Subject: Autosampler for BOD tests, joint tender of the regional water utilities

We buy laboratory equipment for a group of public water utilities. Their technicians fill, seed and read bottles for the biochemical oxygen demand test by hand, which takes up half a day. We want a bench autosampler that adds dilution water and seed, reads the dissolved oxygen with a stirred optical probe, and rinses the probe between samples. We expect to order 120 a year.

The bottles are the usual 300 mL BOD type: 69 mm across, 146 mm high, with a ground neck that narrows from 21 to 19 mm. Their necks sit up to 2 mm higher or lower than nominal. No air may reach the sample during a reading. We need at least 30 bottles in a run, in racks that one person lifts out from the front. A full rack may weigh 15 kg. Quote with one rack; each laboratory orders more to suit.

Filling an empty bottle should take no more than 30 s. Travel from one reading to the next, with the trip to the rinse but without rinsing time, should take no more than 15 s.

The bench space is 1,200 mm wide and 900 mm deep, with 950 mm under the shelf, including everything that moves. Two people carry the machine in, so it may weigh 55 kg. It runs from a 230 V socket in a room with splashes and dilute acid. It must meet EN 61010-1 and have a stop button within reach from the front. Nothing may restart by itself after a stop or a power cut.

Tender rules ask that wearing parts can be bought from more than one supplier. Price carries most of the marks. Our ceiling is €16,000 each, with probe and meter but without a computer.

# The design

## What the bottles ask for

At 69 mm across, the bottles fit a 76.2 mm pitch. A rack of 3 × 6 holds 18, and two racks side by side give 36 places. A full rack weighs 18 × 0.53 kg + 1.2 kg = 10.7 kg. One rack for all 36 would be about 21 kg, over the 15 kg limit.

The probe must cover 398 mm across and 381 mm front to back, and reach a rinse place. It has to close each neck without forcing the glass. The stiffness that matters is that of the arm over the front row.

## Reaching two racks from behind

| Layout | At the brief's limits | Verdict |
|---|---|---|
| Rail at the rear, cantilevered arm, upright column | No beam in front; the rail takes the arm's moment | Chosen |
| Portal with a second rail in front | Less moment, but one more rail, and racks must be drawn out under it | Loses on price and loading |
| Racks that slide under a fixed beam | 488 mm rack + 381 mm travel = 869 mm of the 900 mm, and 21 kg of full racks to move | Loses on room and moving mass |

X travels 630 mm, Y 480 mm and Z 150 mm. At X's left end the arm and column stand left of both trays, so racks lift straight up.

## Holding the arm at full reach

The arm weighs about 4.5 kg. To be safe we take all of it at the middle of its base, 0.35 m from the rail. Column and head, with probe, tips and hoses, add about 4.3 kg at 0.60 m. Together: 9.81 × (4.5 × 0.35 + 4.3 × 0.60) = 41 N m.

X therefore runs on two long carriages on a 24 mm wide rail. Across that width the moment becomes 41 / 0.024 = 1,700 N, shared by both carriages; a 12 mm rail would see twice as much. Y carries only the column with its head and runs on a 12 mm rail.

Y's base lies on its side, so its 58 mm width resists the droop. A 16 mm thick truss plate carries it on the X slider.

The deck is 20 mm HDPE, which stands the acid and weighs 0.91 × 0.74 × 0.02 × 950 = 12.8 kg. The same plate in aluminium would weigh 36 kg. HDPE creeps under screws, so the posts and the control box's right side, which take the arm's moment, are clamped through metal sleeves to three 30 × 20 mm aluminium bars beneath.

## Three drives

Complete sealed actuators would save design work, but they cost more and tie spares to one maker. We build X and Y from standard rails, ball screws, bearings and steppers, with one belt, encoder and bearing set for both. Each motor sits beside its screw on a 1:1 belt; in line, its length would be added to the axis.

| Axis | Screw | Duty | Torque needed | Motor gives at that speed (estimate, to be tested) |
|---|---|---|---|---|
| X | 12 mm, lead 16 | 60 N, 450 mm/s, 1,690 rpm | 0.18 N m | 0.23 N m |
| Y | 10 mm, lead 12 | 80 N, 400 mm/s, 2,000 rpm | 0.18 N m | 0.21 N m |
| Z | Tr8 × 2 | 80 N, 50 mm/s, 1,500 rpm | 0.07 N m | 0.10 N m |

The longest X move in a run, 473 mm from the rinse to the last column in 1.65 s, needs about 0.9 m/s², or 8 N on 9 kg. The rest covers friction, drag chains and the inertia of motor and screw.

X's lead is set by whirling. Over an 829 mm span with a 10 mm core, the screw whirls between 1,760 rpm (both ends hinged) and 2,750 rpm (one end clamped). A 10 mm lead would need 2,700 rpm. Even at 1,690 rpm the margin depends on the fixed bearings, so this is a test item.

Z has a plain lead screw, which costs less than a ball screw. Two 10 mm guide rods keep the head from turning. Driver current limits thrust to 150 N.

A 0.1 mm steel strip closes each slider axis against splashes. It lies on magnet strips and rises through the slider.

## Closing necks of uneven height

A rigidly held probe would leave a gap on a low bottle or push on a high one with the drive's force. So the probe hangs loose: its 34 mm collar slides in a 34.3 mm bore. Z goes 3 mm past the nominal seat and the neck lifts the probe, which then seats by its own weight, 0.21 kg × 9.81 = 2.1 N. The operator can lift it out for calibration.

Two steel tips hang 38 mm in front of the probe, half a pitch, so they stand between bottles during a reading. They dose water and seed, and sense the full level by conduction. The rinse well overflows 132 mm above the deck, which puts the lower 30 mm of the probe's barrel under water.

## Pieces at 120 a year

Injection moulds would not pay at this volume. One extrusion die per profile does.

| Pieces | Material | Process and what it asks |
|---|---|---|
| Deck, rack | HDPE | Routed from sheet; inside corners take the cutter's radius |
| Trays | ABS | Vacuum formed; 3° draft |
| Axis bases, side covers, Z column | 6063-T6 | Extruded, then sawn and drilled, with the rail seats milled; constant section |
| Sliders, motor blocks, end caps, truss, probe holder and clamp | 6061-T6 | Milled |
| Control box, pump cases | DC01 steel, painted | Laser cut and bent, 1.5 and 1.2 mm |
| Motor covers, wipers, stop guard | PA12 | Printed |
| Seal strips | 301 spring steel | Laser cut |
| Z rod, guide rods, masts | 304 stainless | Turned |
| Mast heads, rod bush | Acetal | Milled, turned |
| Rinse well | PP | Milled |

Bought parts include rails, screws, motors, two peristaltic pumps, a ceramic piston pump for seed, the probe and its meter, a 150 W supply and the drag chains.

## Lines that follow the arm

Y and Z cables run in a drag chain behind the rail, and Z's goes on through a second one on the arm. Probe cable and hoses loop from a mast on the column to one on the arm, and the hoses alone go on to a third on the stand. The masts' heads grip them in split grommets. The hose loop for X is 420 mm long where the stroke takes 405 mm; it must be cut with care.

Two relays in series feed motors and pumps, and each stop contact drops one. They stay out until the operator resets at the computer.

## Assembly and service

1. Feet, bars and sleeves go on the deck, then control box, posts and stand plate.
2. X and Y are built on the bench. Each slider is screwed to its carriages only after the screw sits in its bearings at both ends, so the screw sets its place.
3. X goes on the stand; pumps, rinse well, trays, rack and meter go on the deck.
4. Truss, Y and the Z column follow, then probe, tips, mast heads, chains and hoses.

Every axis cable has a plug inside its motor cover. The rinse well lifts off two pins for washing.

## Check against the brief

| Target | Verdict |
|---|---|
| 30 bottles | Met with a second rack: 2 × 18 = 36 places; the one supplied holds 18 |
| Full rack 15 kg | Met: 10.7 kg |
| Necks ±2 mm | To be tested: 3 mm for low ones leaves 1 mm for deck flatness, arm droop and taper tolerance; if that is too little, Z must go deeper. The collar stays guided on high ones |
| No air at the sample | To be tested: 2.1 N seating force |
| Fill in 30 s | To be tested: about 22 s at 2.8 mL a turn and 290 rpm |
| Travel in 15 s | To be tested: 9 s calculated, from the farthest bottle to the rinse and back |
| 1,200 × 900 × 950 mm | To be checked: about 1,065 × 815 × 830 mm with moving hoses but without the guard, whose door must also open within the limits |
| 55 kg | To be weighed: deck and stand 20 + control box 4 + X 6 + arm and column 9 + pump and stirrer boxes 6 + rest 6 = 51 kg without guard and brake, which may add 4 kg at most. If they add more, the steel boxes must become aluminium |
| 230 V socket | Missed: the 150 W supply takes one socket, but the meter's own 9 V adapter needs a second. A 24 to 9 V converter in the control box must replace it |
| Racks lifted out from the front | Missed: behind the right rack's rear hand slot, a pump head leaves only 14 to 18 mm for the fingers. The pump must go 20 mm back, to the deck's rear edge, for 34 to 38 mm; then to be tested |
| Stop in reach | Met: at the front left, 42 mm behind the deck's edge |
| EN 61010-1, no restart, splashes, dilute acid | Missed for hands under the head, see below; the control box's open 4 mm vents need splash hoods; the rest to be tested |
| Several suppliers for wearing parts | Met for rails, bearings and belts, all standard sizes; to be confirmed for ball screws, Z drive, probe and pumps |
| €16,000 | Not costed: to be priced before release, with guard, brake and converter; served by self-built axes, shared drive parts, printed covers and an HDPE deck |

Still open:
- X's screw runs at 1,690 / 1,760 = 96% of its lower whirling estimate, where 80% is the usual limit. Unless a test shows that the bearings clamp it, X must slow to 375 mm/s.
- The taper may lift a bottle if it sticks. We estimate 1.3 N to free it, against 2.3 N for an empty bottle. If trials lift one, the rack needs a hold-down.
- Y's motor driver has no fan and may reach about 83 °C with 38 °C air in the box. It must be measured in a hot room, and get a larger heat sink if it passes its maker's limit.

## Hands under the head

At 150 N the water tip, a 5 mm tube that reaches lower than the seed tip, presses with 150 / 7.1 = 21 N/mm² and can pierce a hand. A clear guard must enclose the head's travel, with the stop button outside it and a door switch that drops both relays; this adds weight and cost.

Z has no brake. Its thread's slope, 2 / (π × 7) = 0.09, is close to greased friction, so holding without power needs a test. The head could sink onto a hand after a stop, so its motor must get a brake that grips without power.

The model that follows still lacks both, as well as the pump's new place, the meter's converter and the vents' hoods. All five hold up its release.

design.py (build123d, millimetres) builds the pieces and their assembly, and ends with product, the parts list, where each made piece names the folder of its shop programs. Its other words: bodies: what moves as one, the first standing still; joins: how the copies of a body hold; joints: a tree, each at 0 in the pose drawn; stops: copies that meet at the end of a range; loops: pins that close a linkage; couples: gears, screws, belts and cables; cables: drawn only; order: each copy with the way it comes from, and how far; show: about six seconds of the product at work; bends: pressed aside as the other moves; carries: the load of its use; yearly: how many are made in a year; spec: the ratings, loads, sizes and flows of such a product; drives: what moves each axis; tools: tool points with their payload. Part 1 of 5:

FILE: design.py
import math
from functools import cache
from types import SimpleNamespace as Sizes

from build123d import *

# Heights count from the deck's top; x and y from the middle of the left tray.

# ---------------------------------------------------------------- standard sizes
PITCH = {3: 0.5, 4: 0.7, 5: 0.8, 6: 1}  # ISO coarse threads
CLEAR = {3: 3.4, 4: 4.5, 5: 5.5, 6: 6.6}  # ISO 273 clearance holes
SINK = {3: 6, 4: 7.5, 5: 9.5, 6: 11}  # counterbores for ISO 4762 heads
HEAD = {3: 5.5, 4: 7, 5: 8.5, 6: 10}  # ISO 4762 heads
KEY = {3: 2.5, 4: 3, 5: 4, 6: 5}  # their hexagon keys
WASHER = (5.3, 15, 1)  # ISO 7093 M5: bore, outside, thickness
CLINCH = {4: (5.4, 7.9, 2), 5: (6.4, 8.7, 2), 6: (8.7, 11, 4)}  # self-clinching nuts: shank, body and height
STANDOFF_D, STANDOFF_H = 4.2, 8
CAP_SINK, RAIL_SINK = 4.5, 4.5  # depth of the counterbores for M4 heads, and of those in the rails
PANEL_NUTS, PANEL_NUT_H = (8, 12, 16, 19, 22), 3
UNF_FITTING, GL45 = (6.35, 0.907), (45, 4)  # 1/4-28 ports and the bottle's neck: diameter and pitch
DOWEL, DOWEL_IN, DOWEL_DEEP = (3, 12), 6, 7  # ISO 2338; how far it is pressed in, and the depth of its holes
DOWEL_HOLE, DOWEL_SLIP = 2.97, 3.05  # reamed tight, and drilled free
DOWEL_SLOT = 1.5  # the second of two dowels stands in a slot that is so much longer than wide
ROD_TAP, RELIEF = 13, (2, 0.8)  # depth of the thread in a rod's end; a thread relief's width and depth
LEAD_IN = 0.4
SEAM = (0.8, 0.4)  # width and depth of the groove where two halves of a housing meet
FINE = 1  # pitch of the fine threads from M8 up

# ---------------------------------------------------------------- deck
DECK_X, DECK_Y, DECK_T, DECK_R, DECK_EDGE = (-520, 390), (-290, 450), 20, 10, 3
FOOT_D, FOOT_H, FOOT_SEAT = 38, 25, 7
FEET = [(x, y) for x in (-480, -312, -22, 328) for y in (-240, 150, 400)]  # a row beside each bar
BAR, BAR_Y, BAR_SINK = (30, 20), (-250, 440), 6.5  # under each post and the box; they take the arm's moment to the feet
DECK_SLEEVE, DECK_SLEEVE_HOLE = 16, 16.2  # posts and box are clamped to the bars through these, and not on the deck's plastic
DECK_TOP = FOOT_H + DECK_T
DECK_SINK, WASHER_SEAT = 9, 19  # counterbores in the underside
STOP_AT, STOP_HOLE, STOP_WELL = (-417, -248), 16.2, 32  # for a 16 mm stop button
GUARD_D, GUARD_H, GUARD_FLOOR, GUARD_WALL, GUARD_GAP = 60, 24, 3, 4, 34
GUARD_SCREWS = [(-25, 0), (25, 0)]
STOP_CABLE, STOP_CABLE_D = (-400, 330), 14  # way up into the control box
STOP_CLIPS, P_CLIP_OUT, P_CLIP_R, P_CLIP_T = (-190, 45, 280), 8, 3.2, 2  # they hold the cable under the deck

# ---------------------------------------------------------------- trays and rack
TRAY_W, TRAY_L, TRAY_H, TRAY_T, TRAY_R, TRAY_DRAFT, TRAY_BEND = 244, 504, 22, 2.5, 16, 3, 5  # the wall is a 3 mm sheet, as thinned
TRAYS = (0, 246)
LOCATORS, LOCATOR_L, LOCATOR_H = ((-1, 96), (1, 68)), 14, 5  # end and width of each raised locator
DIMPLES, DIMPLE_D, DIMPLE_HOLE = [(-77, 51), (-77, -205), (77, -205)], 15, 15.5
DIMPLE_H, DIMPLE_DRAFT = 6, 5  # too steep to ride out of the deck's holes
RACK_W, RACK_L, RACK_H, RACK_R = 229.4, 487.68, 63.5, 8
RACK_PITCH, RACK_COLUMNS, RACK_ROWS, RACK_HOLE, RACK_DRAIN, RACK_SEAT = 76.2, 3, 6, 70, 46, 2.69
RACK_TOP_T, RACK_FLOOR_T, RACK_END_T, RACK_EDGE, RACK_SINK = 10, 12, 16, 1.5, 6.5
RACK_END_H = RACK_H - RACK_TOP_T - RACK_FLOOR_T
RACK_SCREWS = [(x * RACK_PITCH, y * (RACK_L - RACK_END_T) / 2) for y in (-1, 1) for x in (-1, 1)]
HAND_SLOT = (102, 24, 5)
NOTCH_WIDER, NOTCH_L, NOTCH_R = 5, 8.8, 4.5  # the notches seat on the tray's locators, with 0.5 to 1 of play
PROBE_AT = (-RACK_PITCH, 2.5 * RACK_PITCH)  # over the rear left bottle

# ---------------------------------------------------------------- stand and control box
STAND_X, STAND_Y, STAND_H, STAND_T = (-503, 372), (330, 436), 246, 6
POSTS, POST_T = (16, 366), 12
POST_SCREWS = (345, 421)
BOX_W, BOX_Y, BOX_T, LID_RIM = 165, (205, 450), 1.5, 16
EDGE_BREAK = 0.2  # on the cut edges of the box and the stand plate
BOX_D, BOX_RIGHT, BOX_MID = BOX_Y[1] - BOX_Y[0], STAND_X[0] + BOX_W, sum(BOX_Y) / 2
BOX_BAR, BOX_FEET = -350, (230, POST_SCREWS[1])
BOX_FLOOR_SCREWS, BOX_BAR_SCREWS = ([(x, y) for y in BOX_FEET] for x in (-440, BOX_BAR))
POST_FEET = [(x, y) for x in POSTS for y in POST_SCREWS]
BARS, BAR_HOLES = (BOX_BAR, *POSTS), (-230, 0, BOX_FEET[0], *POST_SCREWS)
BAR_SCREWS = [(x, y) for x in BARS for y in BAR_HOLES if (x, y) not in POST_FEET + BOX_BAR_SCREWS]  # these go into the deck
BOX_TOP_SCREWS = [(x, y) for x in (-470, -350) for y in POST_SCREWS] + [(-350, 402)]  # three beside the fold hold the arm's moment
POWER_AT, VENT_AT, VENT_D, VENT_PITCH = (-472, 75), (-418, 38), 4, 8  # x and height on the front
POWER_DEEP = 38  # the button with its pins; the supply leaves 15 more for its plug
INLET_AT, INLET_CUT = (-440, 55), (27.5, 47.5)  # IEC 60320 C14 inlet at the rear
BOX_GROMMETS, EARTH_AT, USB_AT, REAR_VENT_AT = [(-440, 200), (-395, 200)], (-400, 40), (-440, 150), (-385, 140)
LID_SCREWS, LID_SCREW_IN = (40, 123, 206), 10  # heights on the rear
PILLAR_D, PILLAR_L, PILLARS = 8, BOX_W - 2 * BOX_T, [(219, 16), (219, 230)]  # they hold the lid's front edge
LID_EARTH, EARTH_STACK, PILLAR_SPOTS = (105, -20), 4.2, [(y - BOX_MID, z - STAND_H / 2) for y, z in PILLARS]  # on the lid
SUPPLY, SUPPLY_AT, SUPPLY_HOLES = (159, 97, 30), (10, -56), [(-39, 0), (39, 0)]  # on the lid
SUPPLY_SPOTS = [(SUPPLY_AT[0] + x, SUPPLY_AT[1] + y) for x, y in SUPPLY_HOLES]
CONTROLLER, CONTROLLER_AT, BOARD_T = (160, 100), (-15, 56), 1.6
CONTROLLER_HOLES = [(x, y) for x in (-75, 0, 75) for y in (-45, 45)]
CONTROLLER_SPOTS = [(CONTROLLER_AT[0] + x, CONTROLLER_AT[1] + y) for x, y in CONTROLLER_HOLES]

# ---------------------------------------------------------------- slider axes
# Each is drawn with x along its travel from the motor end, and z up from the back of its base.
NEMA23 = Sizes(side=56.4, length=51, holes=47.14, pilot=38.1, shaft=6.35, stub=21, tapped=False)
NEMA17 = Sizes(side=42.3, length=48, holes=31, pilot=22, shaft=5, stub=20, tapped=True)
MGW12H = Sizes(width=24, height=8.5, pitch=40, top=14, gap=3.4, block=(60.4, 40), holes=28, deep=3.6, screw=(4, 10), bores=(4.5, 8), tap=7.1)
MGN12H = Sizes(width=12, height=8, pitch=25, top=13, gap=3, block=(45.4, 27), holes=20, deep=3.5, screw=(3, 8), bores=(3.5, 6), tap=5.3)
X = Sizes(name="X", origin=(-418, 367, STAND_H + STAND_T), length=784, width=68, wall=24, shoulder=27, neck=45, height=47, housing=130,
          slider=120, wing=32, table=58, pose=218, cover_pitch=197,
          channel=42, seat=9, port=26.5, axis=34.5, screw=12, lead=16, nut=(22, 24), flats=19, nose=18, table_rows=(-50, 0, 50),
          mounts=(110, 320, 530, 740), dowels=(150, 700), rail=MGW12H, motor=NEMA23,
          bumper="Large bumper", bumper_d=22, sensor_aside=14.5)
Y = Sizes(name="Y", origin=(-228, 319, 353), length=604, width=58, wall=20, shoulder=22, neck=35, height=40, housing=118,
          slider=92, wing=26.5, table=47, pose=130, cover_pitch=180,
          channel=34, seat=7, port=21.5, axis=29, screw=10, lead=12, nut=(19, 22), flats=17, nose=14, table_rows=(-22, 22),
          mounts=(18, 100, 182), dowels=(32, 168), rail=MGN12H, motor=NEMA17,
          bumper="Bumper", bumper_d=18, sensor_aside=11.5)
Y_SPARE_MOUNTS = (270, 390, 510)  # open threads in the arm's back, beyond the truss
COVER_T, COVER_FIRST, CAP_T, WIPER_T, EDGE_IN = 2.5, 28, 10, 3, 5.5
# The seal strip lies on a magnet strip in each side cover; inside the slider it rises over a pad, and the wipers lay it down again.
# As thin as this, it presses on pad and wipers with 2 N in all, and drags 0.6 N.
STRIP_T, STRIP_IN, STRIP_SLOPE, MAGNET_STRIP = 0.1, 1, 15, (1.5, 2)
STRIP_CLAMP = (7.6, 1.2)  # width and thickness of the plate on each end of the strip
CAP_DIMPLE = (2.5, 2)  # diameter and depth of the small hole in the end cap's face
BRIDGE_L, BRIDGE_R, PAD, SLIT, WIPER_GAP = 28, 3.2, (6, 24, 2), 0.5, 0.2  # the bridge joins the slider's wings under the strip
TABLE_IN, TABLE_DOWELS = 4.75, [(-22, -1), (40, 1)]  # screws from the wing's edge; the X slider's dowels along it, and their side
HOOD, HOOD_T, HOOD_HOLE = (-86, -8), 2, 9  # the motor cover's rear and front
BLOCK_REAR = HOOD[0] + HOOD_T
FLANGE_AT, BEARING_WALL, FRONT_WALL, POCKET_R, POCKET_WALL, NUT_BAY = -62, (-55, -43), -16, 4.5, 3, 27
PORT_LEVELS, ACCESS_D, FLOOR_UNDER = (6, 15), 7, 20.5
PLATE_T, PLATE_W, PLATE_HOLES, PLATE_SLOT = 4, 46, (35, 10), 2  # the slots tension the belt
BELT_CENTRES, BELT_W, BELT_TEETH, PULLEY_TEETH, BELT_PITCH = 59, 6, 79, 20, 2  # GT2
PULLEY_AT, PULLEY_D, PULLEY_L, PULLEY_HUB, SHAFT_FLAT = -67.5, 16, 16, 7, 0.5
FIXED_BEARING, TIP_BEARING, BEARING_FLANGE = (8, 16, 5), (6, 13, 5), (18, 1.1)  # F688 and 686
TIP_FLOAT = 1.5  # free bore behind the tip bearing, for the lengths of screw and base and for heat
TIP_JOURNAL = 5.98  # the tip bearing is bonded on it with retaining compound, like the pole ring; its outer ring slides in the cap
# The lock nut clamps collar, inner ring, spacer, inner ring and pole ring against the screw's shoulder: its force passes by the balls, and it stands clear of the outer ring.
LOCK_NUT, JOURNAL_LEAD, NUT_COLLAR = (8, 13, 6), 0.8, (8.1, 10.5, 2)
BEARING_SPACER_L = BEARING_WALL[1] - BEARING_WALL[0] - 2 * (FIXED_BEARING[2] - BEARING_FLANGE[1])  # it is ground to its block and bearings, so that no end play is left
BEARING_SPACER_RIB = (15, 1.2)  # it keeps the spacer near the bore's middle until the screw is in
RING_D, RING_L, READER_AT, READER_HOLES = 20, 8, BEARING_WALL[1] + 6.5, 27
RING_BORE, AXIS_PLUG = 8.04, (11, 24, 9)  # the ring is bonded; the plug joins motor, encoder and switch to the axis' cable
BUMPER_BORE, BUMPER_L, BUMPER_SUNK, BUMPER_PRESS = 13.5, 7, 2, 0.5  # X's rings are the larger: they stop the whole arm
SENSOR_D, SENSOR_L, SENSOR_PITCH, SENSOR_BELOW = 5, 25, 0.5, 6  # M5 barrel, beside the bumper and below the screw's axis
SENSOR_OUT, MAGNET, Z_SENSOR_GAP = 2, (4, 2), 0.6  # the X and Y switches stay behind their bumpers, and sense a magnet in the slider
SENSOR_NUT = (7, 2.5)  # across its flats and high
NOSE_L, NUT_FLATS_L, CARRIAGE_SCREW = 7, 8, 16
BUMPER_OUT = BUMPER_L - BUMPER_SUNK
for a in (X, Y):
    a.top = a.height - STRIP_T  # the strip lies on the covers, the motor block and the end cap
    a.strip, a.under = a.neck - 2 * STRIP_IN, a.height + SLIT
    a.strip_r = a.slider / 4 / math.sin(math.radians(STRIP_SLOPE))
    a.lift = a.slider / 2 * math.tan(math.radians(STRIP_SLOPE / 2))
    a.bridge = math.floor(10 * (a.top + a.lift - PAD[2])) / 10
    a.table_holes = [(u, side * (a.wing - TABLE_IN)) for u in a.table_rows for side in (-1, 1)]
    a.table_dowels = [(u, side * (a.wing - TABLE_IN)) for u, side in TABLE_DOWELS if a is X]
    a.block_dowels = [(side * (a.channel / 2 - 2), 4) for side in (-1, 1)]
    a.floor = a.axis - FLOOR_UNDER
    a.edge = a.width / 2 - EDGE_IN
    a.carriage_top, a.carriage_at = a.seat + a.rail.top, a.rail.block[0] / 2 + 0.3
    a.sensor, a.bumper_seat = (a.sensor_aside, a.axis - SENSOR_BELOW), a.bumper_d - BUMPER_PRESS
    a.motor_axis = a.axis + BELT_CENTRES
    a.rail_length = a.length - 4
    a.rail_holes = [a.length / 2 + (k - n / 2) * a.rail.pitch for n in [(a.rail_length - 12) // a.rail.pitch] for k in range(n + 1)]
    a.cover_holes = [COVER_FIRST + k * a.cover_pitch for k in range(4)]
    a.strip_holes = a.neck / 2 - 4.5
    a.cap_screws, a.cap_dowels = [(-a.edge, a.wall - 4.5), (a.edge, 6)], [(-a.edge, 6), (a.edge, a.wall - 4.5)]
    a.wiper_holes = [(side * (a.wing - TABLE_IN), (a.under + a.table) / 2) for side in (-1, 1)]
    a.hood_screws = [(side * 12, 4.2) for side in (-1, 1)]
    a.travel = (BUMPER_OUT + a.slider / 2 - a.pose, a.length - BUMPER_OUT - a.nut[1] - a.slider / 2 - a.pose)

# ---------------------------------------------------------------- arm root
TRUSS_T, TRUSS_Y, TRUSS_Z = 16, (125, 405), (322, 382)
TRUSS_CHORD, TRUSS_BAY, TRUSS_BAYS, TRUSS_WEB, TRUSS_R = 14, 54, 6, 9, 3.2
TRUSS_X = Y.origin[0] - TRUSS_T / 2
ARM_FOOT, ARM_FOOT_GROOVE, GROOVE_PLAY = (116, 66, 13.5), 1.5, 0.06  # the groove keys the truss; both are masked there
ARM_FOOT_SCREWS = (-25, 0, 25)
MAST_PLATE_X, MAST_PLATE_Y, MAST_PLATE_T, MAST_PLATE_SCREWS = (-244, -214), (305, 405), 6, (318, 365)
SHELF_X, SHELF_L, SHELF_T, SHELF_SCREWS, SHELF_SEAT = (-244, -200), 30, 22, (6, 16), 15  # carries the rear chain's moving end

# ---------------------------------------------------------------- drag chains
LINK_PITCH, LINK_W, LINK_H, LINK_PLATE, LINK_PIN, LINK_PLAY, LINK_SWING = 20, 27, 15, 1.6, 5, 0.2, 33
CHAIN_END_L, CHAIN_END_HOLES = 30, (14, 24)
X_CHAIN = Sizes(start=(-40, 421, X.origin[2] + LINK_H / 2), way=(1, 0, 0), fixed=0, links=27, rise=128, reach=-160)
Y_CHAIN = Sizes(start=(-216, 0, TRUSS_Z[1] + LINK_H / 2), way=(0, -1, 0), fixed=13, links=19, rise=75, reach=-160)
SHELF_TOP = X_CHAIN.start[2] + X_CHAIN.rise - LINK_H / 2
ANGLE_TOP = Y_CHAIN.start[2] + Y_CHAIN.rise - LINK_H / 2

# ---------------------------------------------------------------- Z column, drawn about its rod
Z_AT, Z_TRAVEL, Z_SPEED = (-130, 170), (-25, 125), 50
Z_RAISED = 100  # as high as it works, with 28 left for a finger over the tip plate; only homing goes on to the top
Z_SIDE, Z_BOTTOM, Z_BODY_L, Z_GROOVES, Z_CORNER = 45, 324, 270, 9, 3
Z_BORE, Z_PORTS, Z_LEAD, Z_SCREW_D, Z_SCREW_L = 30, 35, 2, 8, 200
Z_BLOCK_SIDE, Z_BLOCK_H, Z_FLANGE_T, Z_LOCK = 46, 17, 7, 12
Z_SPIGOT, Z_MOTOR_L, Z_BUMPER, Z_SENSOR_DOWN, Z_FLANGE_SINK = 10, 40, (23, 30.5, 3), 8, 3
Z_SPIGOT_D, SET_SEAT_W, SET_SEAT_DEEP = Z_BORE - 0.05, 4.5, 1.5  # set screws reach into a hole in the spigot and a groove in the gland
Z_HOOD_H, Z_HOOD_STEP, Z_HOOD_SIDE, Z_HOOD_SLITS, Z_HOOD_CABLE, Z_CLIP = 108, 42, 47, 20, 30, -4
Z_MOTOR_AT = Z_BOTTOM + Z_BODY_L + Z_BLOCK_H + Z_FLANGE_T
Z_CABLE_AT = Z_MOTOR_AT + Z_HOOD_STEP + Z_HOOD_CABLE
Z_SWITCH_HOLE, Z_SWITCH_AT, Z_ENCODER_H = 6, Z_CABLE_AT - 14, 12  # the home switch's lead goes in under the cable
GUIDE_PITCH, GUIDE_D, GUIDE_L, GUIDE_SUNK, BRACKET_H, BRACKET_BACK, BRACKET_W, LOBE_R = 76, 10, 236, 2, 86, 31, 60, 11
Z_SPARE_HOLES = [(side * 15, 246) for side in (-1, 1)]  # open threads in the column's left side
BRACKET_SCREWS = [(LOBE_R, -27, z) for z in (6, BRACKET_H - 6)]  # on the bracket's right, to take a cable clip
BRACKET_R = 6.2  # the mill's radius beside the lobes
BUSH, BRACKET_TO_BODY, BRACKET_TO_PLATE = (12, 15), (16, 70), [(y, z) for y in (-18, 18) for z in (10, 76)]
ROD_D, ROD_END_AF, ROD_END_H = 20, 20, 16
ROD_THREAD, ROD_SPIGOT, PISTON_L, PISTON_WELL, NUT_HOLES, GLAND_SCREW = 16, 10, 55, 7, 16, 40
GUIDE_PLAY, ROD_PLAY, GLAND_D, GLAND_MOUTH, PISTON_D, NUT_BORES = 0.04, 0.1, 29.7, 24, 29.4, (10.5, 22.5)
TIP_PLATE, TIP_PLATE_Z = (28, 96, 10), 186
ROD_END_Z = TIP_PLATE_Z + TIP_PLATE[2]
PISTON_Z = Z_MOTOR_AT - Z_FLANGE_T - Z_SPIGOT - Z_BUMPER[2] - Z_TRAVEL[1] - PISTON_L
ROD_L = PISTON_Z - ROD_END_Z - ROD_END_H
GLAND_L = PISTON_Z + Z_TRAVEL[0] - Z_BUMPER[2] - Z_BOTTOM
Z_PLATE_T, Z_PLATE_Y, Z_PLATE_H, SPACER_H = 10, (140, 246), 105, 55
Z_PLATE_X = Z_AT[0] - BRACKET_BACK - Z_PLATE_T
Z_PLATE_SCREWS, Z_PLATE_DOWEL = [(y, Y.origin[2] + z) for y in (225, 239) for z in (-18, 18)], (148, Y.origin[2])
ANGLE, ANGLE_T, ANGLE_R, ANGLE_Y, ANGLE_SCREWS = (70, 45), 6, 6.2, (158, 203), [(168, 421), (193, 421)]

# ---------------------------------------------------------------- probe head, drawn about the probe
HOLDER_Z, HOLDER_H, HOLDER_LEFT, HOLDER_W, HOLDER_NOSE, TONGUE = 181, 22, -28, 50, (13, -46), (-62, -47, 6)
COLLAR_D, CLAMP_RIGHT = 34, 27
# Holder and clamp shut face to face, and the probe hangs loose in their bore. A bottle's neck lifts it, so it seats with its own 2.1 N whatever the bottle's height,
# and leaves the taper with 1.3 N, where a full bottle weighs 5.2.
PROBE_BORE, OVERTRAVEL = 34.3, 3  # Z goes so far past the seat of a usual bottle
PROBE_OUT = 100  # lifted so far by hand, it is out of the holder
CLAMP_SCREWS = [(y, z) for y in (-21, 21) for z in (4.5, 17.5)]
HOLDER_SCREWS = (-19, 19)  # beside the rod
UPRIGHT_T, UPRIGHT_W, UPRIGHT_H = 3, 22, 110
CLIP, CLIP_SCREWS, CLIP_Z = (10, 22, 14), (-7, 7), 102
CLIP_SLIT = 2.5  # the rear screw draws it shut on the tip
WATER_TIP, WATER_TIP_D, WATER_TIP_Z, WATER_TIP_R = (1, -38), 5, (-76, 63, 121), 10  # lower end, level run, upper end; it hangs midway between two bottles
SEED_TIP, SEED_TIP_D, SEED_TIP_Z = (-8, -38), 3, (-45, 123)
SLEEVE_D, SLEEVE_BORE, SLEEVE_Z, TIP_SCREW_Z, TIP_WALL = 10, 5.1, (-43, 51), 12, 0.5
WATER_TIP_X = CLAMP_RIGHT + UPRIGHT_T + CLIP[0] / 2
WATER_CONTACT, SEED_CONTACT = (18, WATER_TIP[1], WATER_TIP_Z[1]), (*SEED_TIP, 45)  # where the level lead's cores are clipped on
CONTACT_T, CONTACT_L, CONTACT_TAIL = 0.5, 5, 5
STIRRER_AT, BARREL = (0, 5), [(13, 0), (12, -16), (9, -56)]  # the probe's taper: radius and height
BOD_NECK = [(10.5, 135), (9.5, 115)]  # the bottle's ground 1 : 10 neck, which that taper stops

# ---------------------------------------------------------------- hose masts
MAST_D, MAST_L, MAST_IN, MAST_THREAD = 12, 278, 22, 6
MAST_HEAD, MAST_SLOT, MAST_MOUTH_R, MAST_LID_T, MAST_KNOB, MAST_SET = (32, 36, 56), (14, 18), 6, 7, 12.5, 12
MAST_FOOT, MAST_FOOT_TOP, MAST_FOOT_SCREWS, MAST_FOOT_SEAT, MAST_FOOT_WALL = (16, 34, 50), 240, (14, 42), 7, 12
MASTS = {"column": (-192, 175, ANGLE_TOP), "arm": (-226, 390, TRUSS_Z[1] + MAST_PLATE_T), "frame": (POSTS[0], 460, MAST_FOOT_TOP)}
MAST_TONGUE, MAST_NOTCH = 2, (8, 2.5)  # the lid's tongue; diameter and depth of the notch in its front edge
GRIP_L, GRIP_R, GRIP_SUNK, GRIP_SQUEEZE = 16, 3.2, 2, 1  # a split grommet lies in each slot's floor, and the lid squeezes it onto the lines
MAST_WINDOW = MAST_SLOT[1] - MAST_TONGUE

# ---------------------------------------------------------------- rinse station
WELL_AT, WELL, WELL_R, WELL_WALL, WELL_DEEP = (-151, 205), (50, 80, 114), 12, 7, 98
WELL_BLOCK, WELL_BLOCK_BACK = (48, 96, 38), 8
WELL_SCREWS, WELL_PIN, WELL_PIN_HOLES = (-20, 20), (6, 24), (5.97, 6.2)  # the well lifts off two pins, to be emptied and washed
INLET = Sizes(height=22, thread=10, pitch=1, across=14, hose=6, droop=0)  # it sweeps the well's floor
OVERFLOW = Sizes(height=99, thread=16, pitch=1.5, across=19, hose=12, droop=40)  # the water stands 132 above the deck, and 145 at the pump's full flow
ELBOW_OUT = 14  # both ports are in the well's rear, with elbows that point to the left

# ---------------------------------------------------------------- pump and stirrer modules
CASE_T, CASE_PLAY, CASE_INSET = 1.2, 0.2, 1
PUMP = Sizes(name="Pump", size=(128, 135, 127), radius=4, feet=(20, 12), lip=90, screws=[(-48, 11), (48, 11)], places=[(281, 294), (-85, 290)])
SEED = Sizes(name="Seed", size=(102, 152, 104), radius=1.2, feet=(15, 8), lip=96, screws=[(-58, 10), (-58, 80), (-25, 86), (48, 86), (60, 42)], places=[(77, 302)])
STIR = Sizes(name="Stirrer", size=(79, 148, 75), radius=1.2, feet=(15, 8), lip=60, screws=[(-55, 11), (55, 11)], places=[(-280, 252)])
CASE_FOOT_IN, CASE_GROMMET, SWITCH_BOARD, SWITCH_BOARD_HOLES, SWITCH_BOARD_BACK = 22, (0, 34), (56, 36), (-23, 23), 30
ROCKER_CUT, PUMP_ROCKER, STIR_ROCKER, STIR_JACK = (13, 19.2), (40, 48), (16, 39), (-21, 32)
ROTOR_AT, GEAR_PCD, GEAR_BOSS = (-6, 71), 28, 22
HEAD_SCREWS, HEAD_R, HEAD_T, HEAD_LEFT, HEAD_BORE = [(23, 24), (23, -24), (-33, 0)], 33, 32, -42, 52
HEAD_RIM = (44, 48, 1)  # round the window in its front
TUBE_D, TUBE_BORE, TUBE_AT, TUBE_OUT, ROLLER_D, ROLLER_ORBIT = 9.6, 6.4, 19, -75, 16, 15
SEED_HEAD, SEED_HOLE, SEED_BUTTON, SEED_LAMP, SEED_CLIP, SEED_PORTS = (1, 48), 36, (28, 20), (-33, 17), (10, -20), 40
SEED_SCREWS = [(1, -55), (1, -20)]

# ---------------------------------------------------------------- meter and reagent bottle
METER_AT, METER, METER_SLOPE, METER_MID, METER_SEAM = (-250, 3), (184, 230), 15, 55, 28
REAGENT_AT, REAGENT_H, CAP_PORTS = (-396, 63), 226, [(-5, -3), (7, 5)]

# ---------------------------------------------------------------- cables and hoses
AXIS_CABLE, MODULE_CABLE, PROBE_CABLE, STOP_LEAD, LEVEL_LEAD, MOTOR_LEAD, SWITCH_LEAD = 6.5, 4.5, 5, 4, 3, 3, 2.5
WATER_HOSE, SEED_HOSE, RINSE_HOSE, DRAIN_HOSE = 6, 3, 9, 16
WATER_BORE, RINSE_BORE, COUPLER_L, BARB_L, SEED_FITTING_L, PUSHED_ON = 4, INLET.hose, 20, 23, 20, 9
# the ways through the control box's two rear grommets
AXIS_WAYS = {name: (AXIS_CABLE, *Vector(4.5, 0).rotate(Axis.Z, turn))[:3] for name, turn in (("X", -30), ("Y", 90), ("Z", 210))}
MODULE_WAYS = {name: (MODULE_CABLE, *Vector(5, 0).rotate(Axis.Z, turn))[:3] for name, turn in (("dilution pump", 135), ("rinse pump", 45), ("seed pump", 315), ("stirrer box", 225))}
MODULE_WAYS["level"] = (LEVEL_LEAD, 0, 0)
MAST_WAYS = {"water": (WATER_HOSE, 3, -3.5), "seed": (SEED_HOSE, 3, 2.5), "probe": (PROBE_CABLE, -3.5, -3.5), "level": (LEVEL_LEAD, -3.5, 2)}  # diameter, aside and up
CHAIN_WAYS = {"Y": (-6.7, 0), "Z": (0, 0), "probe": (6.5, -2.2), "level": (6.5, 2.6)}  # aside and up in the X chain; they are tied at both its ends
GREY_CABLE, HOSE, SWITCH_WIRES = "#b4b1a8 plastic", "#dcdedb plastic", ("brown plastic", "black plastic", "blue plastic")
ENCODER_WIRES = (*SWITCH_WIRES, "white plastic")
BOOT_D, BOOT_L, BOOT_GAP, ENTRY_L, WRAP_D = 25, 64, 1, 8, 15
COLUMN_WRAP, UPPER_WRAP = [(-62, 140, 588), (-71, 142, 626)], [(-231, 166, 755), (-252, 146, 733), (-262, 126, 700)]
LOWER_WRAP = [(-264, 130, 552), (-284, 205, 488), (-312, 292, 497), (-321, 352, 575)]
REAR_WRAP = [(-184, 420, 575), (-169, 433, 538), (-147, 445, 506)]
CONTROLLER_PLUGS = {"X": (54, 43), "Y": (21, 43), "Z": (-21, 43), "USB": (78, -14), "supply": (-30, -43), "stop": (-48, -43), "power": (-62, -43),
                    "dilution pump": (62, -43), "rinse pump": (48, -43), "seed pump": (34, -43), "stirrer box": (20, -43), "level": (-12, -43)}
SWITCH_PLUGS, PLUG_H, USB_H = {"in": (0, 12), "switch": (14, -11), "load": (1, -11), "lamp": (-11, -11)}, 7, 4
SWITCH_SOCKETS = {"in": ("XH", 3), "switch": ("XH", 4), "load": ("XH", 2), "lamp": ("PH", 2)}  # JST series and ways: no two are alike, so that leads cannot be swapped
PLUG_PITCH, ROCKER_PINS, BUTTON_PINS = {"XH": 2.5, "PH": 2}, (1, 2, 4), (3, 4)  # the priming button's plug has a link between its other two pins

LOW, HANG = (Align.CENTER, Align.CENTER, Align.MIN), (Align.CENTER, Align.CENTER, Align.MAX)
PX, MX, PY, MY, PZ, MZ = (1, 0, 0), (-1, 0, 0), (0, 1, 0), (0, -1, 0), (0, 0, 1), (0, 0, -1)


# ================================================================ features
def facing(point, way, across=None):
    """A place at the point, with its z along way and its x along across."""
    return Location(Plane(origin=point, z_dir=way, x_dir=across))


def grid(dx, dy, x=0, y=0):
    return [(x + i * dx / 2, y + j * dy / 2) for i in (-1, 1) for j in (-1, 1)]


def block(x0, x1, y0, y1, z0, z1, radius=0, mode=Mode.ADD):
    """A box between these faces; radius rounds its upright edges."""
    with BuildSketch(Plane.XY.offset(z0), mode=Mode.PRIVATE) as plan:
        with Locations(((x0 + x1) / 2, (y0 + y1) / 2)):
            RectangleRounded(abs(x1 - x0), abs(y1 - y0), radius) if radius else Rectangle(abs(x1 - x0), abs(y1 - y0))
    extrude(plan.sketch, amount=z1 - z0, mode=mode)


def boss(d, height, way, points):
    with Locations(*[facing(p, way) for p in points]):
        Cylinder(d / 2, height, align=LOW)


def drill(d, depth, way, points, lead=0):
    """Holes in the face that looks along way; lead is a chamfer at their mouths."""
    with Locations(*[facing(p, way) for p in points]):
        Cylinder(d / 2, depth, align=HANG, mode=Mode.SUBTRACT)
        if lead:
            Cone(d / 2, d / 2 + lead, lead, align=HANG, mode=Mode.SUBTRACT)


def tap(d, depth, way, points, pitch=0):
    """Blind threads: the core hole goes two pitches further."""
    pitch = pitch or PITCH[d]
    drill(d, depth, way, points)
    drill(d - pitch, depth + 2 * pitch, way, points)


def counterbore(size, sink, depth, way, points):
    drill(CLEAR[size], depth, way, points)
    drill(SINK[size], sink, way, points)


def countersink(size, depth, way, points):
    """For ISO 10642 heads."""
    drill(CLEAR[size], depth, way, points, lead=(2.24 * size - CLEAR[size]) / 2)


def dowel_seats(way, points, hole_depth, slot_depth):
    """A hole for the first of two dowels; the second has a slot that points at it, so that their pitches needn't agree."""
    first, second = map(Vector, points)
    drill(DOWEL_SLIP, hole_depth, way, [first], LEAD_IN)
    face = Plane(origin=second, x_dir=first - second, z_dir=way)
    for width, depth, taper in ((DOWEL_SLIP, slot_depth, 0), (DOWEL_SLIP + 2 * LEAD_IN, LEAD_IN, 45)):
        with BuildSketch(face, mode=Mode.PRIVATE) as slot:
            SlotCenterToCenter(DOWEL_SLOT, width)
        extrude(slot.sketch, amount=-depth, taper=taper, mode=Mode.SUBTRACT)


def turned(*profile):
    """The solid that the outline (radius, z) sweeps about z."""
    with BuildPart() as piece:
        with BuildSketch(Plane.XZ):
            with BuildLine():
                Polyline(*profile, close=True)
            make_face()
        revolve(axis=Axis.Z)
    return piece.part


def ring(bore, outside, length):
    return turned((bore / 2, 0), (outside / 2, 0), (outside / 2, length), (bore / 2, length))


def folded(width, depth, t, radius, flanges):
    """A sheet tray on z = 0. flanges: {way: (height, span, corner radius)}; a flange widens to its span above the bend."""
    bend = radius + t
    half = [size / 2 - bend * (way in flanges) for size, way in ((width, PX), (depth, PY))]
    with BuildPart() as tray:
        Box(2 * half[0], 2 * half[1], t, align=LOW)
        for way, (height, span, corner) in flanges.items():
            out, run = half if way[0] else half[::-1]
            with BuildSketch(Plane(origin=(0, 0, 0), x_dir=way, z_dir=Vector(way).cross(Vector(PZ)))):
                with Locations((out, bend)):
                    Circle(bend)
                    Circle(radius, mode=Mode.SUBTRACT)
                    Rectangle(bend, bend, align=(Align.MIN, Align.MAX), mode=Mode.INTERSECT)
            extrude(amount=run, both=True)
            with BuildSketch(Plane(origin=Vector(way) * (out + radius), x_dir=Vector(PZ).cross(Vector(way)), z_dir=way)) as wall:
                with Locations((0, bend)):
                    Rectangle(span or 2 * run, height - bend, align=(Align.CENTER, Align.MIN))
                if corner:
                    fillet(wall.vertices().group_by(Axis.Y)[-1], corner)
            extrude(amount=t)
    return tray.part


# ================================================================ deck, trays and rack
def make_deck():
    with BuildPart() as deck:
        block(*DECK_X, *DECK_Y, -DECK_T, 0, DECK_R)
        fillet(deck.edges().group_by(Axis.Z)[-1], DECK_EDGE)
        under = lambda points: [(x, y, -DECK_T) for x, y in points]
        tap(6, 15, MZ, under(FEET + BAR_SCREWS))
        drill(DECK_SLEEVE_HOLE, DECK_T, MZ, under(POST_FEET + BOX_BAR_SCREWS))
        washers = under(BOX_FLOOR_SCREWS + [(WELL_AT[0], WELL_AT[1] + y) for y in WELL_SCREWS])
        drill(CLEAR[5], DECK_T, MZ, washers)
        drill(WASHER_SEAT, DECK_SINK, MZ, washers)
        counterbore(3, DECK_SINK, DECK_T, MZ, under((STOP_AT[0] + x, STOP_AT[1] + y) for x, y in GUARD_SCREWS))
        drill(STOP_WELL, DECK_T, MZ, under([STOP_AT]))
        drill(STOP_CABLE_D, DECK_T, MZ, under([STOP_CABLE]))
        drill(2.3, 10, MZ, under((STOP_CABLE[0] - P_CLIP_OUT, y) for y in STOP_CLIPS))
        drill(DIMPLE_HOLE, DECK_T, MZ, under((tray + x, y) for tray in TRAYS for x, y in DIMPLES))
    return deck.part


def make_deck_bar():
    """Its top is z = 0"""
    width, height = BAR
    with BuildPart() as bar:
        block(-width / 2, width / 2, *BAR_Y, -height, 0)
        counterbore(6, BAR_SINK, height, MZ, [(0, y, -height) for y in BAR_HOLES])
    return bar.part


def make_deck_sleeve():
    bore, r, c = CLEAR[6] / 2, DECK_SLEEVE / 2, LEAD_IN
    return turned((bore, 0), (r - c, 0), (r, c), (r, DECK_T - c), (r - c, DECK_T), (bore, DECK_T))


def make_stop_guard():
    with BuildPart() as guard:
        Cone(GUARD_D / 2 - 1, GUARD_D / 2, GUARD_H, align=LOW)
        drill(GUARD_D - 2 * GUARD_WALL, GUARD_H - GUARD_FLOOR, PZ, [(0, 0, GUARD_H)])
        with BuildSketch(Plane.XZ):  # open in front and behind, for the hand
            with Locations((0, GUARD_FLOOR + 3)):
                RectangleRounded(GUARD_GAP, 2 * GUARD_H, 7, align=(Align.CENTER, Align.MIN))
        extrude(amount=GUARD_D, both=True, mode=Mode.SUBTRACT)
        boss(7, 10, PZ, GUARD_SCREWS)
        drill(2.3, 9, MZ, GUARD_SCREWS)
        drill(STOP_HOLE, GUARD_FLOOR, MZ, [(0, 0)])
    return guard.part


def tray_form(inset):
    """The tray as a solid, less inset on every face: its outside at 0, its inside at the wall's thickness."""
    lean = math.tan(math.radians(TRAY_DRAFT))
    with BuildPart() as form:
        for z in (inset, TRAY_H + inset):
            less = inset + (TRAY_H - z) * lean
            with BuildSketch(Plane.XY.offset(z)):
                RectangleRounded(TRAY_W - 2 * less, TRAY_L - 2 * less, TRAY_R - less)
        loft(ruled=True)
        fillet(form.edges().group_by(Axis.Z)[0], TRAY_BEND + 1 - inset)
        for end, width in LOCATORS:
            with BuildPart(mode=Mode.SUBTRACT) as locator:
                with BuildSketch(Plane.XY.offset(-1)):
                    with Locations((0, end * TRAY_L / 2)):
                        RectangleRounded(width + 2 * inset, 2 * (LOCATOR_L + inset), 3 + inset)
                extrude(amount=1 + LOCATOR_H + inset, taper=2 * TRAY_DRAFT)
                fillet(locator.edges().group_by(Axis.Z)[-1], 1 + inset)
        with Locations(*[(x, y, inset) for x, y in DIMPLES]):  # they seat in the deck's holes
            Cone(DIMPLE_D / 2 - inset - DIMPLE_H * math.tan(math.radians(DIMPLE_DRAFT)), DIMPLE_D / 2 - inset, DIMPLE_H, align=HANG)
        rims = form.edges().filter_by(GeomType.CIRCLE).filter_by(lambda e: e.is_closed).group_by(Axis.Z)
        fillet(rims[1] if inset else rims[0], 1 + inset)  # the sheet rounds the mouths inside, the tool the tips outside
    return form.part


def make_tray():
    with BuildPart() as tray:
        add(tray_form(0))
        add(tray_form(TRAY_T), mode=Mode.SUBTRACT)
    return tray.part


def rack_places(z):
    return [((c - (RACK_COLUMNS - 1) / 2) * RACK_PITCH, (r - (RACK_ROWS - 1) / 2) * RACK_PITCH, z) for r in range(RACK_ROWS) for c in range(RACK_COLUMNS)]


def make_rack_top():
    with BuildPart() as top:
        block(-RACK_W / 2, RACK_W / 2, -RACK_L / 2, RACK_L / 2, 0, RACK_TOP_T, RACK_R)
        drill(RACK_HOLE, RACK_TOP_T, PZ, rack_places(RACK_TOP_T))
        fillet(top.edges().group_by(Axis.Z)[-1], RACK_EDGE)
        counterbore(5, RACK_SINK, RACK_TOP_T, PZ, [(x, y, RACK_TOP_T) for x, y in RACK_SCREWS])
    return top.part


def make_rack_floor():
    with BuildPart() as floor:
        block(-RACK_W / 2, RACK_W / 2, -RACK_L / 2, RACK_L / 2, 0, RACK_FLOOR_T, RACK_R)
        drill(RACK_HOLE, RACK_FLOOR_T - RACK_SEAT, PZ, rack_places(RACK_FLOOR_T))
        drill(RACK_DRAIN, RACK_FLOOR_T, PZ, rack_places(RACK_FLOOR_T))
        drill(5, RACK_FLOOR_T, MZ, RACK_SCREWS)  # tapped M5
        for end, width in LOCATORS:
            half = (width + NOTCH_WIDER) / 2
            block(-half, half, end * (RACK_L / 2 - NOTCH_L), end * (RACK_L / 2 + NOTCH_L), 0, LOCATOR_H + 1, NOTCH_R, Mode.SUBTRACT)
    return floor.part


def make_rack_end():
    """Its outer face looks toward -y."""
    with BuildPart() as end:
        Box(RACK_W, RACK_END_T, RACK_END_H, align=LOW)
        fillet(end.edges().filter_by(Axis.Z).group_by(Axis.Y)[0], RACK_R)
        with BuildSketch(Plane.XZ):
            with Locations((0, RACK_END_H / 2)):
                RectangleRounded(*HAND_SLOT)
        extrude(amount=RACK_END_T, both=True, mode=Mode.SUBTRACT)
        drill(CLEAR[5], RACK_END_H, MZ, [(x, 0) for x, y in RACK_SCREWS[:2]])
    return end.part


# ================================================================ stand and control box
def chain_holes(chain):
    """Where the fixed end of a drag chain is screwed down."""
    return [tuple(Vector(chain.start) - Vector(chain.way) * (chain.fixed * LINK_PITCH + s) - Vector(0, 0, LINK_H / 2)) for s in CHAIN_END_HOLES]


def chain_end_holes(chain):
    """The same for its moving end."""
    return [tuple(Vector(chain.start) + Vector(chain.way) * (chain.reach - s) + Vector(0, 0, chain.rise - LINK_H / 2)) for s in CHAIN_END_HOLES]


STAND_DOWELS = [(X.origin[0] + u, X.origin[1] + X.edge, STAND_T) for u in X.dowels]


def make_stand_plate():
    with BuildPart() as plate:
        block(*STAND_X, *STAND_Y, 0, STAND_T, 1)
        countersink(5, STAND_T, PZ, [(x, y, STAND_T) for x, y in BOX_TOP_SCREWS + POST_FEET])
        drill(CLEAR[4], STAND_T, MZ, [(X.origin[0] + u, X.origin[1] + side * X.edge) for u in X.mounts for side in (-1, 1)])
        dowel_seats(PZ, STAND_DOWELS, STAND_T, STAND_T)
        drill(3, STAND_T, MZ, [(x, y) for x, y, z in chain_holes(X_CHAIN)])  # tapped M3
    return plate.part


def make_post():
    with BuildPart() as post:
        block(-POST_T / 2, POST_T / 2, *STAND_Y, 0, STAND_H)
        tap(6, 15, MZ, [(0, y, 0) for y in POST_SCREWS])
        tap(5, 12, PZ, [(0, y, STAND_H) for y in POST_SCREWS])
        tap(4, 10, PY, [(0, STAND_Y[1], MAST_FOOT_TOP - z) for z in MAST_FOOT_SCREWS])  # for a mast foot
    return post.part


def on_box(x, y, z):
    """A point of the product as the control box's sheet has it: the right wall is the base."""
    return (BOX_MID - y, z - STAND_H / 2, BOX_RIGHT - x)


def vent_holes(x, y, z):
    return [on_box(x + (i + j / 2) * VENT_PITCH, y, z + j * VENT_PITCH * 0.87) for j in range(-2, 3) for i in range(-2, 3) if abs(i + j) < 3]


def make_control_box(edge=EDGE_BREAK):
    """edge: the break on its rim, and on the outside of the corner seams and vents; the other holes are covered by what sits in them."""
    front, rear = BOX_Y
    with BuildPart() as box:
        wall, roof = (BOX_W, STAND_H - 2 * (BOX_T + CASE_PLAY), 0), (BOX_W, BOX_D, 0)
        add(folded(BOX_D, STAND_H, BOX_T, BOX_T, {PX: wall, MX: wall, PY: roof, MY: roof}))
        if edge:
            rim = [e for e in box.edges().group_by(Axis.Z)[-1] if e.length > 2 * BOX_T]
            corners = box.edges().filter_by(Axis.Z).group_by(lambda e: abs(e.center().X))[-1]
            chamfer(rim + corners, edge)
        drill(19.2, BOX_T, PX, [on_box(POWER_AT[0], front, POWER_AT[1])])  # for a 19 mm push button
        drill(VENT_D, BOX_T, PX, vent_holes(VENT_AT[0], front, VENT_AT[1]), edge)
        drill(VENT_D, BOX_T, MX, vent_holes(REAR_VENT_AT[0], rear, REAR_VENT_AT[1]), edge)
        drill(25, BOX_T, MX, [on_box(x, rear, z) for x, z in BOX_GROMMETS])
        drill(22.2, BOX_T, MX, [on_box(USB_AT[0], rear, USB_AT[1])])
        drill(4, BOX_T, MX, [on_box(EARTH_AT[0], rear, EARTH_AT[1])])
        drill(CLEAR[3], BOX_T, MX, [on_box(STAND_X[0] + LID_SCREW_IN, rear, z) for z in LID_SCREWS])
        with Locations(on_box(INLET_AT[0], rear, INLET_AT[1])):
            Box(4 * BOX_T, INLET_CUT[1], INLET_CUT[0], mode=Mode.SUBTRACT)
        drill(CLINCH[5][0], BOX_T, PY, [on_box(x, y, STAND_H) for x, y in BOX_TOP_SCREWS])
        drill(CLINCH[5][0], BOX_T, MY, [on_box(x, y, 0) for x, y in BOX_FLOOR_SCREWS])
        drill(CLINCH[6][0], BOX_T, MY, [on_box(x, y, 0) for x, y in BOX_BAR_SCREWS])
        drill(10, BOX_T, MY, [on_box(*STOP_CABLE, 0)])
        drill(4, BOX_T, MZ, [on_box(BOX_RIGHT, y, z) for y, z in PILLARS])
    return box.part


def make_box_lid():
    """The box's left wall; it carries the supply and the controller"""
    length, height = (size - 2 * (BOX_T + CASE_PLAY) for size in (BOX_D, STAND_H))
    with BuildPart() as lid:
        add(folded(length, height, BOX_T, BOX_T, {way: (LID_RIM, 0, 1) for way in (PX, MX, PY, MY)}))
        drill(CLEAR[3], BOX_T, MZ, SUPPLY_SPOTS)
        drill(CLEAR[4], BOX_T, MZ, PILLAR_SPOTS)
        drill(4, BOX_T, MZ, [LID_EARTH])
        drill(STANDOFF_D, BOX_T, MZ, CONTROLLER_SPOTS)
        drill(2.3, BOX_T, PX, [(length / 2, z - STAND_H / 2, LID_SCREW_IN) for z in LID_SCREWS])
    return lid.part


def make_lid_pillar():
    with BuildPart() as pillar:
        add(tapped_rod(PILLAR_D, PILLAR_L, 4))
        tap(4, ROD_TAP, PZ, [(0, 0, PILLAR_L)])
    return pillar.part


def bare_board(size, holes):
    with BuildPart() as board:
        Box(*size, BOARD_T, align=LOW)
        drill(3.2, BOARD_T, MZ, holes)
    return board.part


def make_controller_board():
    return bare_board(CONTROLLER, CONTROLLER_HOLES)


def make_switch_board():
    return bare_board(SWITCH_BOARD, [(x, 0) for x in SWITCH_BOARD_HOLES])


# ================================================================ slider axes
def base_section(a):
    """As extruded: a channel with two grooves along each side and its back, and 1 mm to spare on the rail's seat."""
    with BuildSketch() as section:
        Rectangle(a.width, a.wall, align=(Align.CENTER, Align.MIN))
        with Locations((0, a.seat + 1)):
            RectangleRounded(a.channel, 2 * a.wall, 1, align=(Align.CENTER, Align.MIN), mode=Mode.SUBTRACT)
        with Locations(*[(side * a.width / 2, z) for side in (-1, 1) for z in (8, a.wall - 3)]):
            Rectangle(2, 1.5, mode=Mode.SUBTRACT)
        with Locations(*[(side * (a.edge - 5), 0) for side in (-1, 1)]):
            Rectangle(1.5, 1, mode=Mode.SUBTRACT)
    return section.sketch

def axis_base(a):
    with BuildPart() as base:
        extrude(Plane.YZ * base_section(a), amount=a.length)
        block(0, a.length, -a.rail.width / 2, a.rail.width / 2 + 0.5, a.seat, a.wall, mode=Mode.SUBTRACT)  # the rail bears on one shoulder
        tap(a.rail.screw[0], a.rail.tap, PZ, [(u, 0, a.seat) for u in a.rail_holes])
        tap(3, 7, PZ, [(u, side * a.edge, a.wall) for u in a.cover_holes for side in (-1, 1)])
        tap(4, 9.5, MZ, [(u, side * a.edge, 0) for u in a.mounts for side in (-1, 1)])
        tap(3, 10, MX, [(0, side * a.port, w) for side in (-1, 1) for w in PORT_LEVELS])
        tap(4, 12, PX, [(a.length, v, w) for v, w in a.cap_screws])
        drill(DOWEL_HOLE, DOWEL_DEEP, PX, [(a.length, v, w) for v, w in a.cap_dowels])  # these six are reamed for dowels
        drill(DOWEL_HOLE, DOWEL_DEEP, MX, [(0, v, w) for v, w in a.block_dowels])
        drill(DOWEL_HOLE, DOWEL_DEEP, MZ, [(u, a.edge, 0) for u in a.dowels])
        if a is Y:
            tap(4, 8, MZ, [(u, side * a.edge, 0) for u in Y_SPARE_MOUNTS for side in (-1, 1)])
            tap(3, 6, MY, [(a.origin[1] - y, -a.width / 2, x - a.origin[0]) for x, y, z in chain_holes(Y_CHAIN)])
    return base.part


def cover_section(a):
    with BuildSketch() as section:
        with BuildLine():
            inner, outer, edge = a.neck / 2 - COVER_T, a.neck / 2, a.width / 2
            rebate = [(inner + MAGNET_STRIP[0], a.top), (inner + MAGNET_STRIP[0], a.top - MAGNET_STRIP[1]), (inner, a.top - MAGNET_STRIP[1])]
            Polyline((inner, a.wall), (edge, a.wall), (edge, a.shoulder), (outer, a.shoulder), (outer, a.top), *rebate, close=True)
        make_face()
        fillet([v for v in section.vertices() if v.X >= outer and a.wall < v.Y <= a.shoulder], 1)
        fillet(section.vertices().sort_by_distance((outer, a.top))[0], 0.5)
    return section.sketch


def axis_cover(a, side):
    """A side cover; side is 1 or -1."""
    with BuildPart() as cover:
        extrude(Plane.YZ * cover_section(a), amount=a.length, dir=PX)
        drill(CLEAR[3], a.shoulder - a.wall, PZ, [(u, a.edge, a.shoulder) for u in a.cover_holes])
        if side < 0:
            mirror(about=Plane.XZ, mode=Mode.REPLACE)
    return cover.part


def strip_holes(a):
    return [(u, side * a.strip_holes) for u in (HOOD[1] / 2, a.length + CAP_T / 2) for side in (-1, 1)]


def strip_ends(a):
    return HOOD[1] + 0.2, a.length + CAP_T - 1.2


def axis_strip(a):
    """Flat spring strip, drawn as it lies: the wave in it runs along with the slider."""
    (start, end), half, middle = strip_ends(a), a.slider / 2, STRIP_T / 2
    with BuildPart() as strip:
        with BuildLine(Plane.XZ):
            path = Line((start, middle), (a.pose - half, middle))
            for turn in (STRIP_SLOPE, -2 * STRIP_SLOPE, STRIP_SLOPE):
                path = JernArc(path @ 1, path % 1, a.strip_r, turn)
            Line((a.pose + half, middle), (end, middle))
        with BuildSketch(Plane.YZ.offset(start)):
            Rectangle(a.strip, STRIP_T, align=(Align.CENTER, Align.MIN))
        sweep()
        drill(CLEAR[3], STRIP_T, MZ, strip_holes(a))
    return strip.part


def strip_clamp(a):
    """It spreads two screws' grip over the strip's width."""
    with BuildPart() as clamp:
        block(-STRIP_CLAMP[0] / 2, STRIP_CLAMP[0] / 2, -a.strip / 2, a.strip / 2, 0, STRIP_CLAMP[1], 1)
        drill(CLEAR[3], STRIP_CLAMP[1], MZ, [(0, side * a.strip_holes) for side in (-1, 1)])
    return clamp.part


def carriage_holes(a):
    return [p for side in (-1, 1) for p in grid(a.rail.holes, a.rail.holes, side * a.carriage_at)]


def carriage_screw_seat(a):
    return a.carriage_top + CARRIAGE_SCREW - a.rail.deep + 0.5


def axis_slider(a):
    end, body, channel = a.slider / 2, a.neck / 2 - COVER_T - SLIT, a.strip / 2 + SLIT
    with BuildPart() as slider:
        block(-end, end, -body, body, a.carriage_top, a.table)
        block(-end, end, -a.wing, a.wing, a.under, a.table)
        block(-end, end, -channel, channel, a.bridge, a.table, mode=Mode.SUBTRACT)  # the strip's channel
        for side in (-1, 1):
            block(side * BRIDGE_L / 2, side * a.slider, -channel, channel, a.top - SLIT, a.table, BRIDGE_R, Mode.SUBTRACT)  # its way up to the bridge
        drill(a.screw + 1.5, a.slider, PX, [(end, 0, a.axis)])
        tap(a.nose, NOSE_L + 2 * FINE, PX, [(end, 0, a.axis)], FINE)  # for the ball nut
        counterbore(3, a.table - carriage_screw_seat(a), a.table - a.carriage_top, PZ, [(u, v, a.table) for u, v in carriage_holes(a)])
        drill(4, a.table - a.under, PZ, [(u, v, a.table) for u, v in a.table_holes])  # tapped M4
        if a.table_dowels:
            drill(DOWEL_HOLE, a.table - a.under, PZ, [(u, v, a.table) for u, v in a.table_dowels])  # reamed
        for way in (PX, MX):
            tap(3, 6, way, [(way[0] * end, v, w) for v, w in a.wiper_holes])
        drill(MAGNET[0] + 0.1, MAGNET[1], MX, [(-end, *a.sensor)])
    return slider.part


def axis_wiper(a):
    """Closes an end of the slider, and lays the strip back on its magnets."""
    with BuildPart() as wiper:
        with BuildSketch(Plane.YZ):
            with Locations((0, a.table - 0.2)):
                RectangleRounded(2 * a.wing, a.table - a.height + 5, 1.5, align=(Align.CENTER, Align.MAX))
            with Locations((0, a.height + WIPER_GAP)):
                Rectangle(a.neck + 1.2, a.height, align=(Align.CENTER, Align.MAX), mode=Mode.SUBTRACT)
        extrude(amount=WIPER_T)
        fillet(wiper.faces().filter_by(Plane.XY).sort_by_distance((WIPER_T / 2, 0, a.height))[0].edges().filter_by(Axis.Y), 1)  # its lip
        drill(CLEAR[3], WIPER_T, MX, [(0, v, w) for v, w in a.wiper_holes])
    return wiper.part


def plate_holes(a):
    return grid(*PLATE_HOLES, 0, a.axis + 1)


def axis_block(a):
    """Holds the ball screw's fixed bearings, the encoder and the home switch."""
    room = a.width / 2 - POCKET_WALL
    with BuildPart() as housing:
        block(BLOCK_REAR, 0, -a.width / 2, a.width / 2, 0, a.top)
        for side in (-1, 1):
            block(HOOD[1], 20, side * a.neck / 2, side * a.width, a.shoulder, a.top, POCKET_R, Mode.SUBTRACT)
        for u0, u1, half in ((BLOCK_REAR - 20, FLANGE_AT, room), (BLOCK_REAR, BEARING_WALL[0], NUT_BAY / 2), (BEARING_WALL[1], FRONT_WALL, room)):
            block(u0, u1, -half, half, a.floor, a.top, POCKET_R, Mode.SUBTRACT)
        ports = [(BLOCK_REAR, side * a.port, w) for side in (-1, 1) for w in PORT_LEVELS]
        drill(ACCESS_D, FRONT_WALL - BLOCK_REAR, MX, ports)
        drill(CLEAR[3], -BLOCK_REAR, MX, ports)
        drill(FIXED_BEARING[1], BEARING_WALL[1] - BEARING_WALL[0], MX, [(BEARING_WALL[0], 0, a.axis)], LEAD_IN)
        tap(3, 8, MX, [(FLANGE_AT, v, w) for v, w in plate_holes(a)])
        tap(3, 6, MX, [(BLOCK_REAR, v, w) for v, w in a.hood_screws])
        drill(a.screw + 2, -FRONT_WALL, PX, [(0, 0, a.axis)])
        dowel_seats(PX, [(0, v, w) for v, w in a.block_dowels], DOWEL_DEEP, DOWEL_DEEP)
        drill(a.bumper_seat, BUMPER_SUNK, PX, [(0, 0, a.axis)], LEAD_IN)
        drill(SENSOR_D, -FRONT_WALL, PX, [(0, *a.sensor)])  # tapped M5 x 0.5
        drill(3, a.floor, MZ, [(READER_AT, side * READER_HOLES / 2, 0) for side in (-1, 1)])  # tapped M3
        tap(3, 7, PZ, [(u, v, a.top) for u, v in strip_holes(a)[:2]])
    return housing.part


def make_nut_collar():
    """It bears on the rear inner ring alone"""
    return ring(*NUT_COLLAR)


def make_bearing_spacer():
    """Between the inner rings of the two fixed bearings"""
    rib, width = BEARING_SPACER_RIB
    with BuildPart() as spacer:
        boss(NUT_COLLAR[1], BEARING_SPACER_L, PZ, [(0, 0, 0)])
        boss(rib, width, PZ, [(0, 0, (BEARING_SPACER_L - width) / 2)])
        drill(NUT_COLLAR[0], BEARING_SPACER_L, MZ, [(0, 0, 0)])
    return spacer.part


def axis_cap(a):
    """The far end; it holds the floating bearing, whose H7 bore is kept free of the anodising."""
    with BuildPart() as cap:
        with BuildSketch(Plane.YZ) as outline:
            Rectangle(a.width, a.shoulder, align=(Align.CENTER, Align.MIN))
            Rectangle(a.neck, a.top, align=(Align.CENTER, Align.MIN))
            fillet(outline.vertices(), 1.5)
        extrude(amount=CAP_T)
        drill(a.bumper_seat, BUMPER_SUNK, MX, [(0, 0, a.axis)], LEAD_IN)
        drill(TIP_BEARING[1], BUMPER_SUNK + TIP_BEARING[2] + TIP_FLOAT, MX, [(0, 0, a.axis)])
        counterbore(4, CAP_SINK, CAP_T, PX, [(CAP_T, v, w) for v, w in a.cap_screws])
        dowel_seats(MX, [(0, v, w) for v, w in a.cap_dowels], CAP_T, DOWEL_DEEP)
        drill(*CAP_DIMPLE, PX, [(CAP_T, -a.width / 4, a.cap_dowels[0][1])])
        tap(3, 7, PZ, [(u - a.length, v, a.top) for u, v in strip_holes(a)[2:]])
    return cap.part


def axis_motor_plate(a):
    """Drawn flat, with the axis' height along y."""
    motor = a.motor
    with BuildPart() as plate:
        with BuildSketch() as outline:
            with Locations((0, a.axis - 13)):
                Rectangle(PLATE_W, BELT_CENTRES, align=(Align.CENTER, Align.MIN))
            with Locations((0, a.motor_axis)):
                Rectangle(max(PLATE_W, motor.side + 0.6), motor.side + 2)
            fillet(outline.vertices(), 2)
            with Locations(*plate_holes(a)):
                SlotCenterToCenter(PLATE_SLOT, CLEAR[3], 90, mode=Mode.SUBTRACT)
        extrude(amount=PLATE_T)
        drill(PULLEY_D + 4, PLATE_T, MZ, [(0, a.axis)])
        drill(motor.pilot + 0.3, PLATE_T, MZ, [(0, a.motor_axis)])  # the NEMA pilot
        drill(CLEAR[3] if motor.tapped else 4, PLATE_T, MZ, grid(motor.holes, motor.holes, 0, a.motor_axis))  # M4 for the larger motor
    return plate.part


def hood_cable(a):
    """Where the cable leaves the motor cover, and which way."""
    return ((HOOD[0], 0, a.housing - 9), MX) if a is X else ((-40, -a.width / 2, 52), MY)
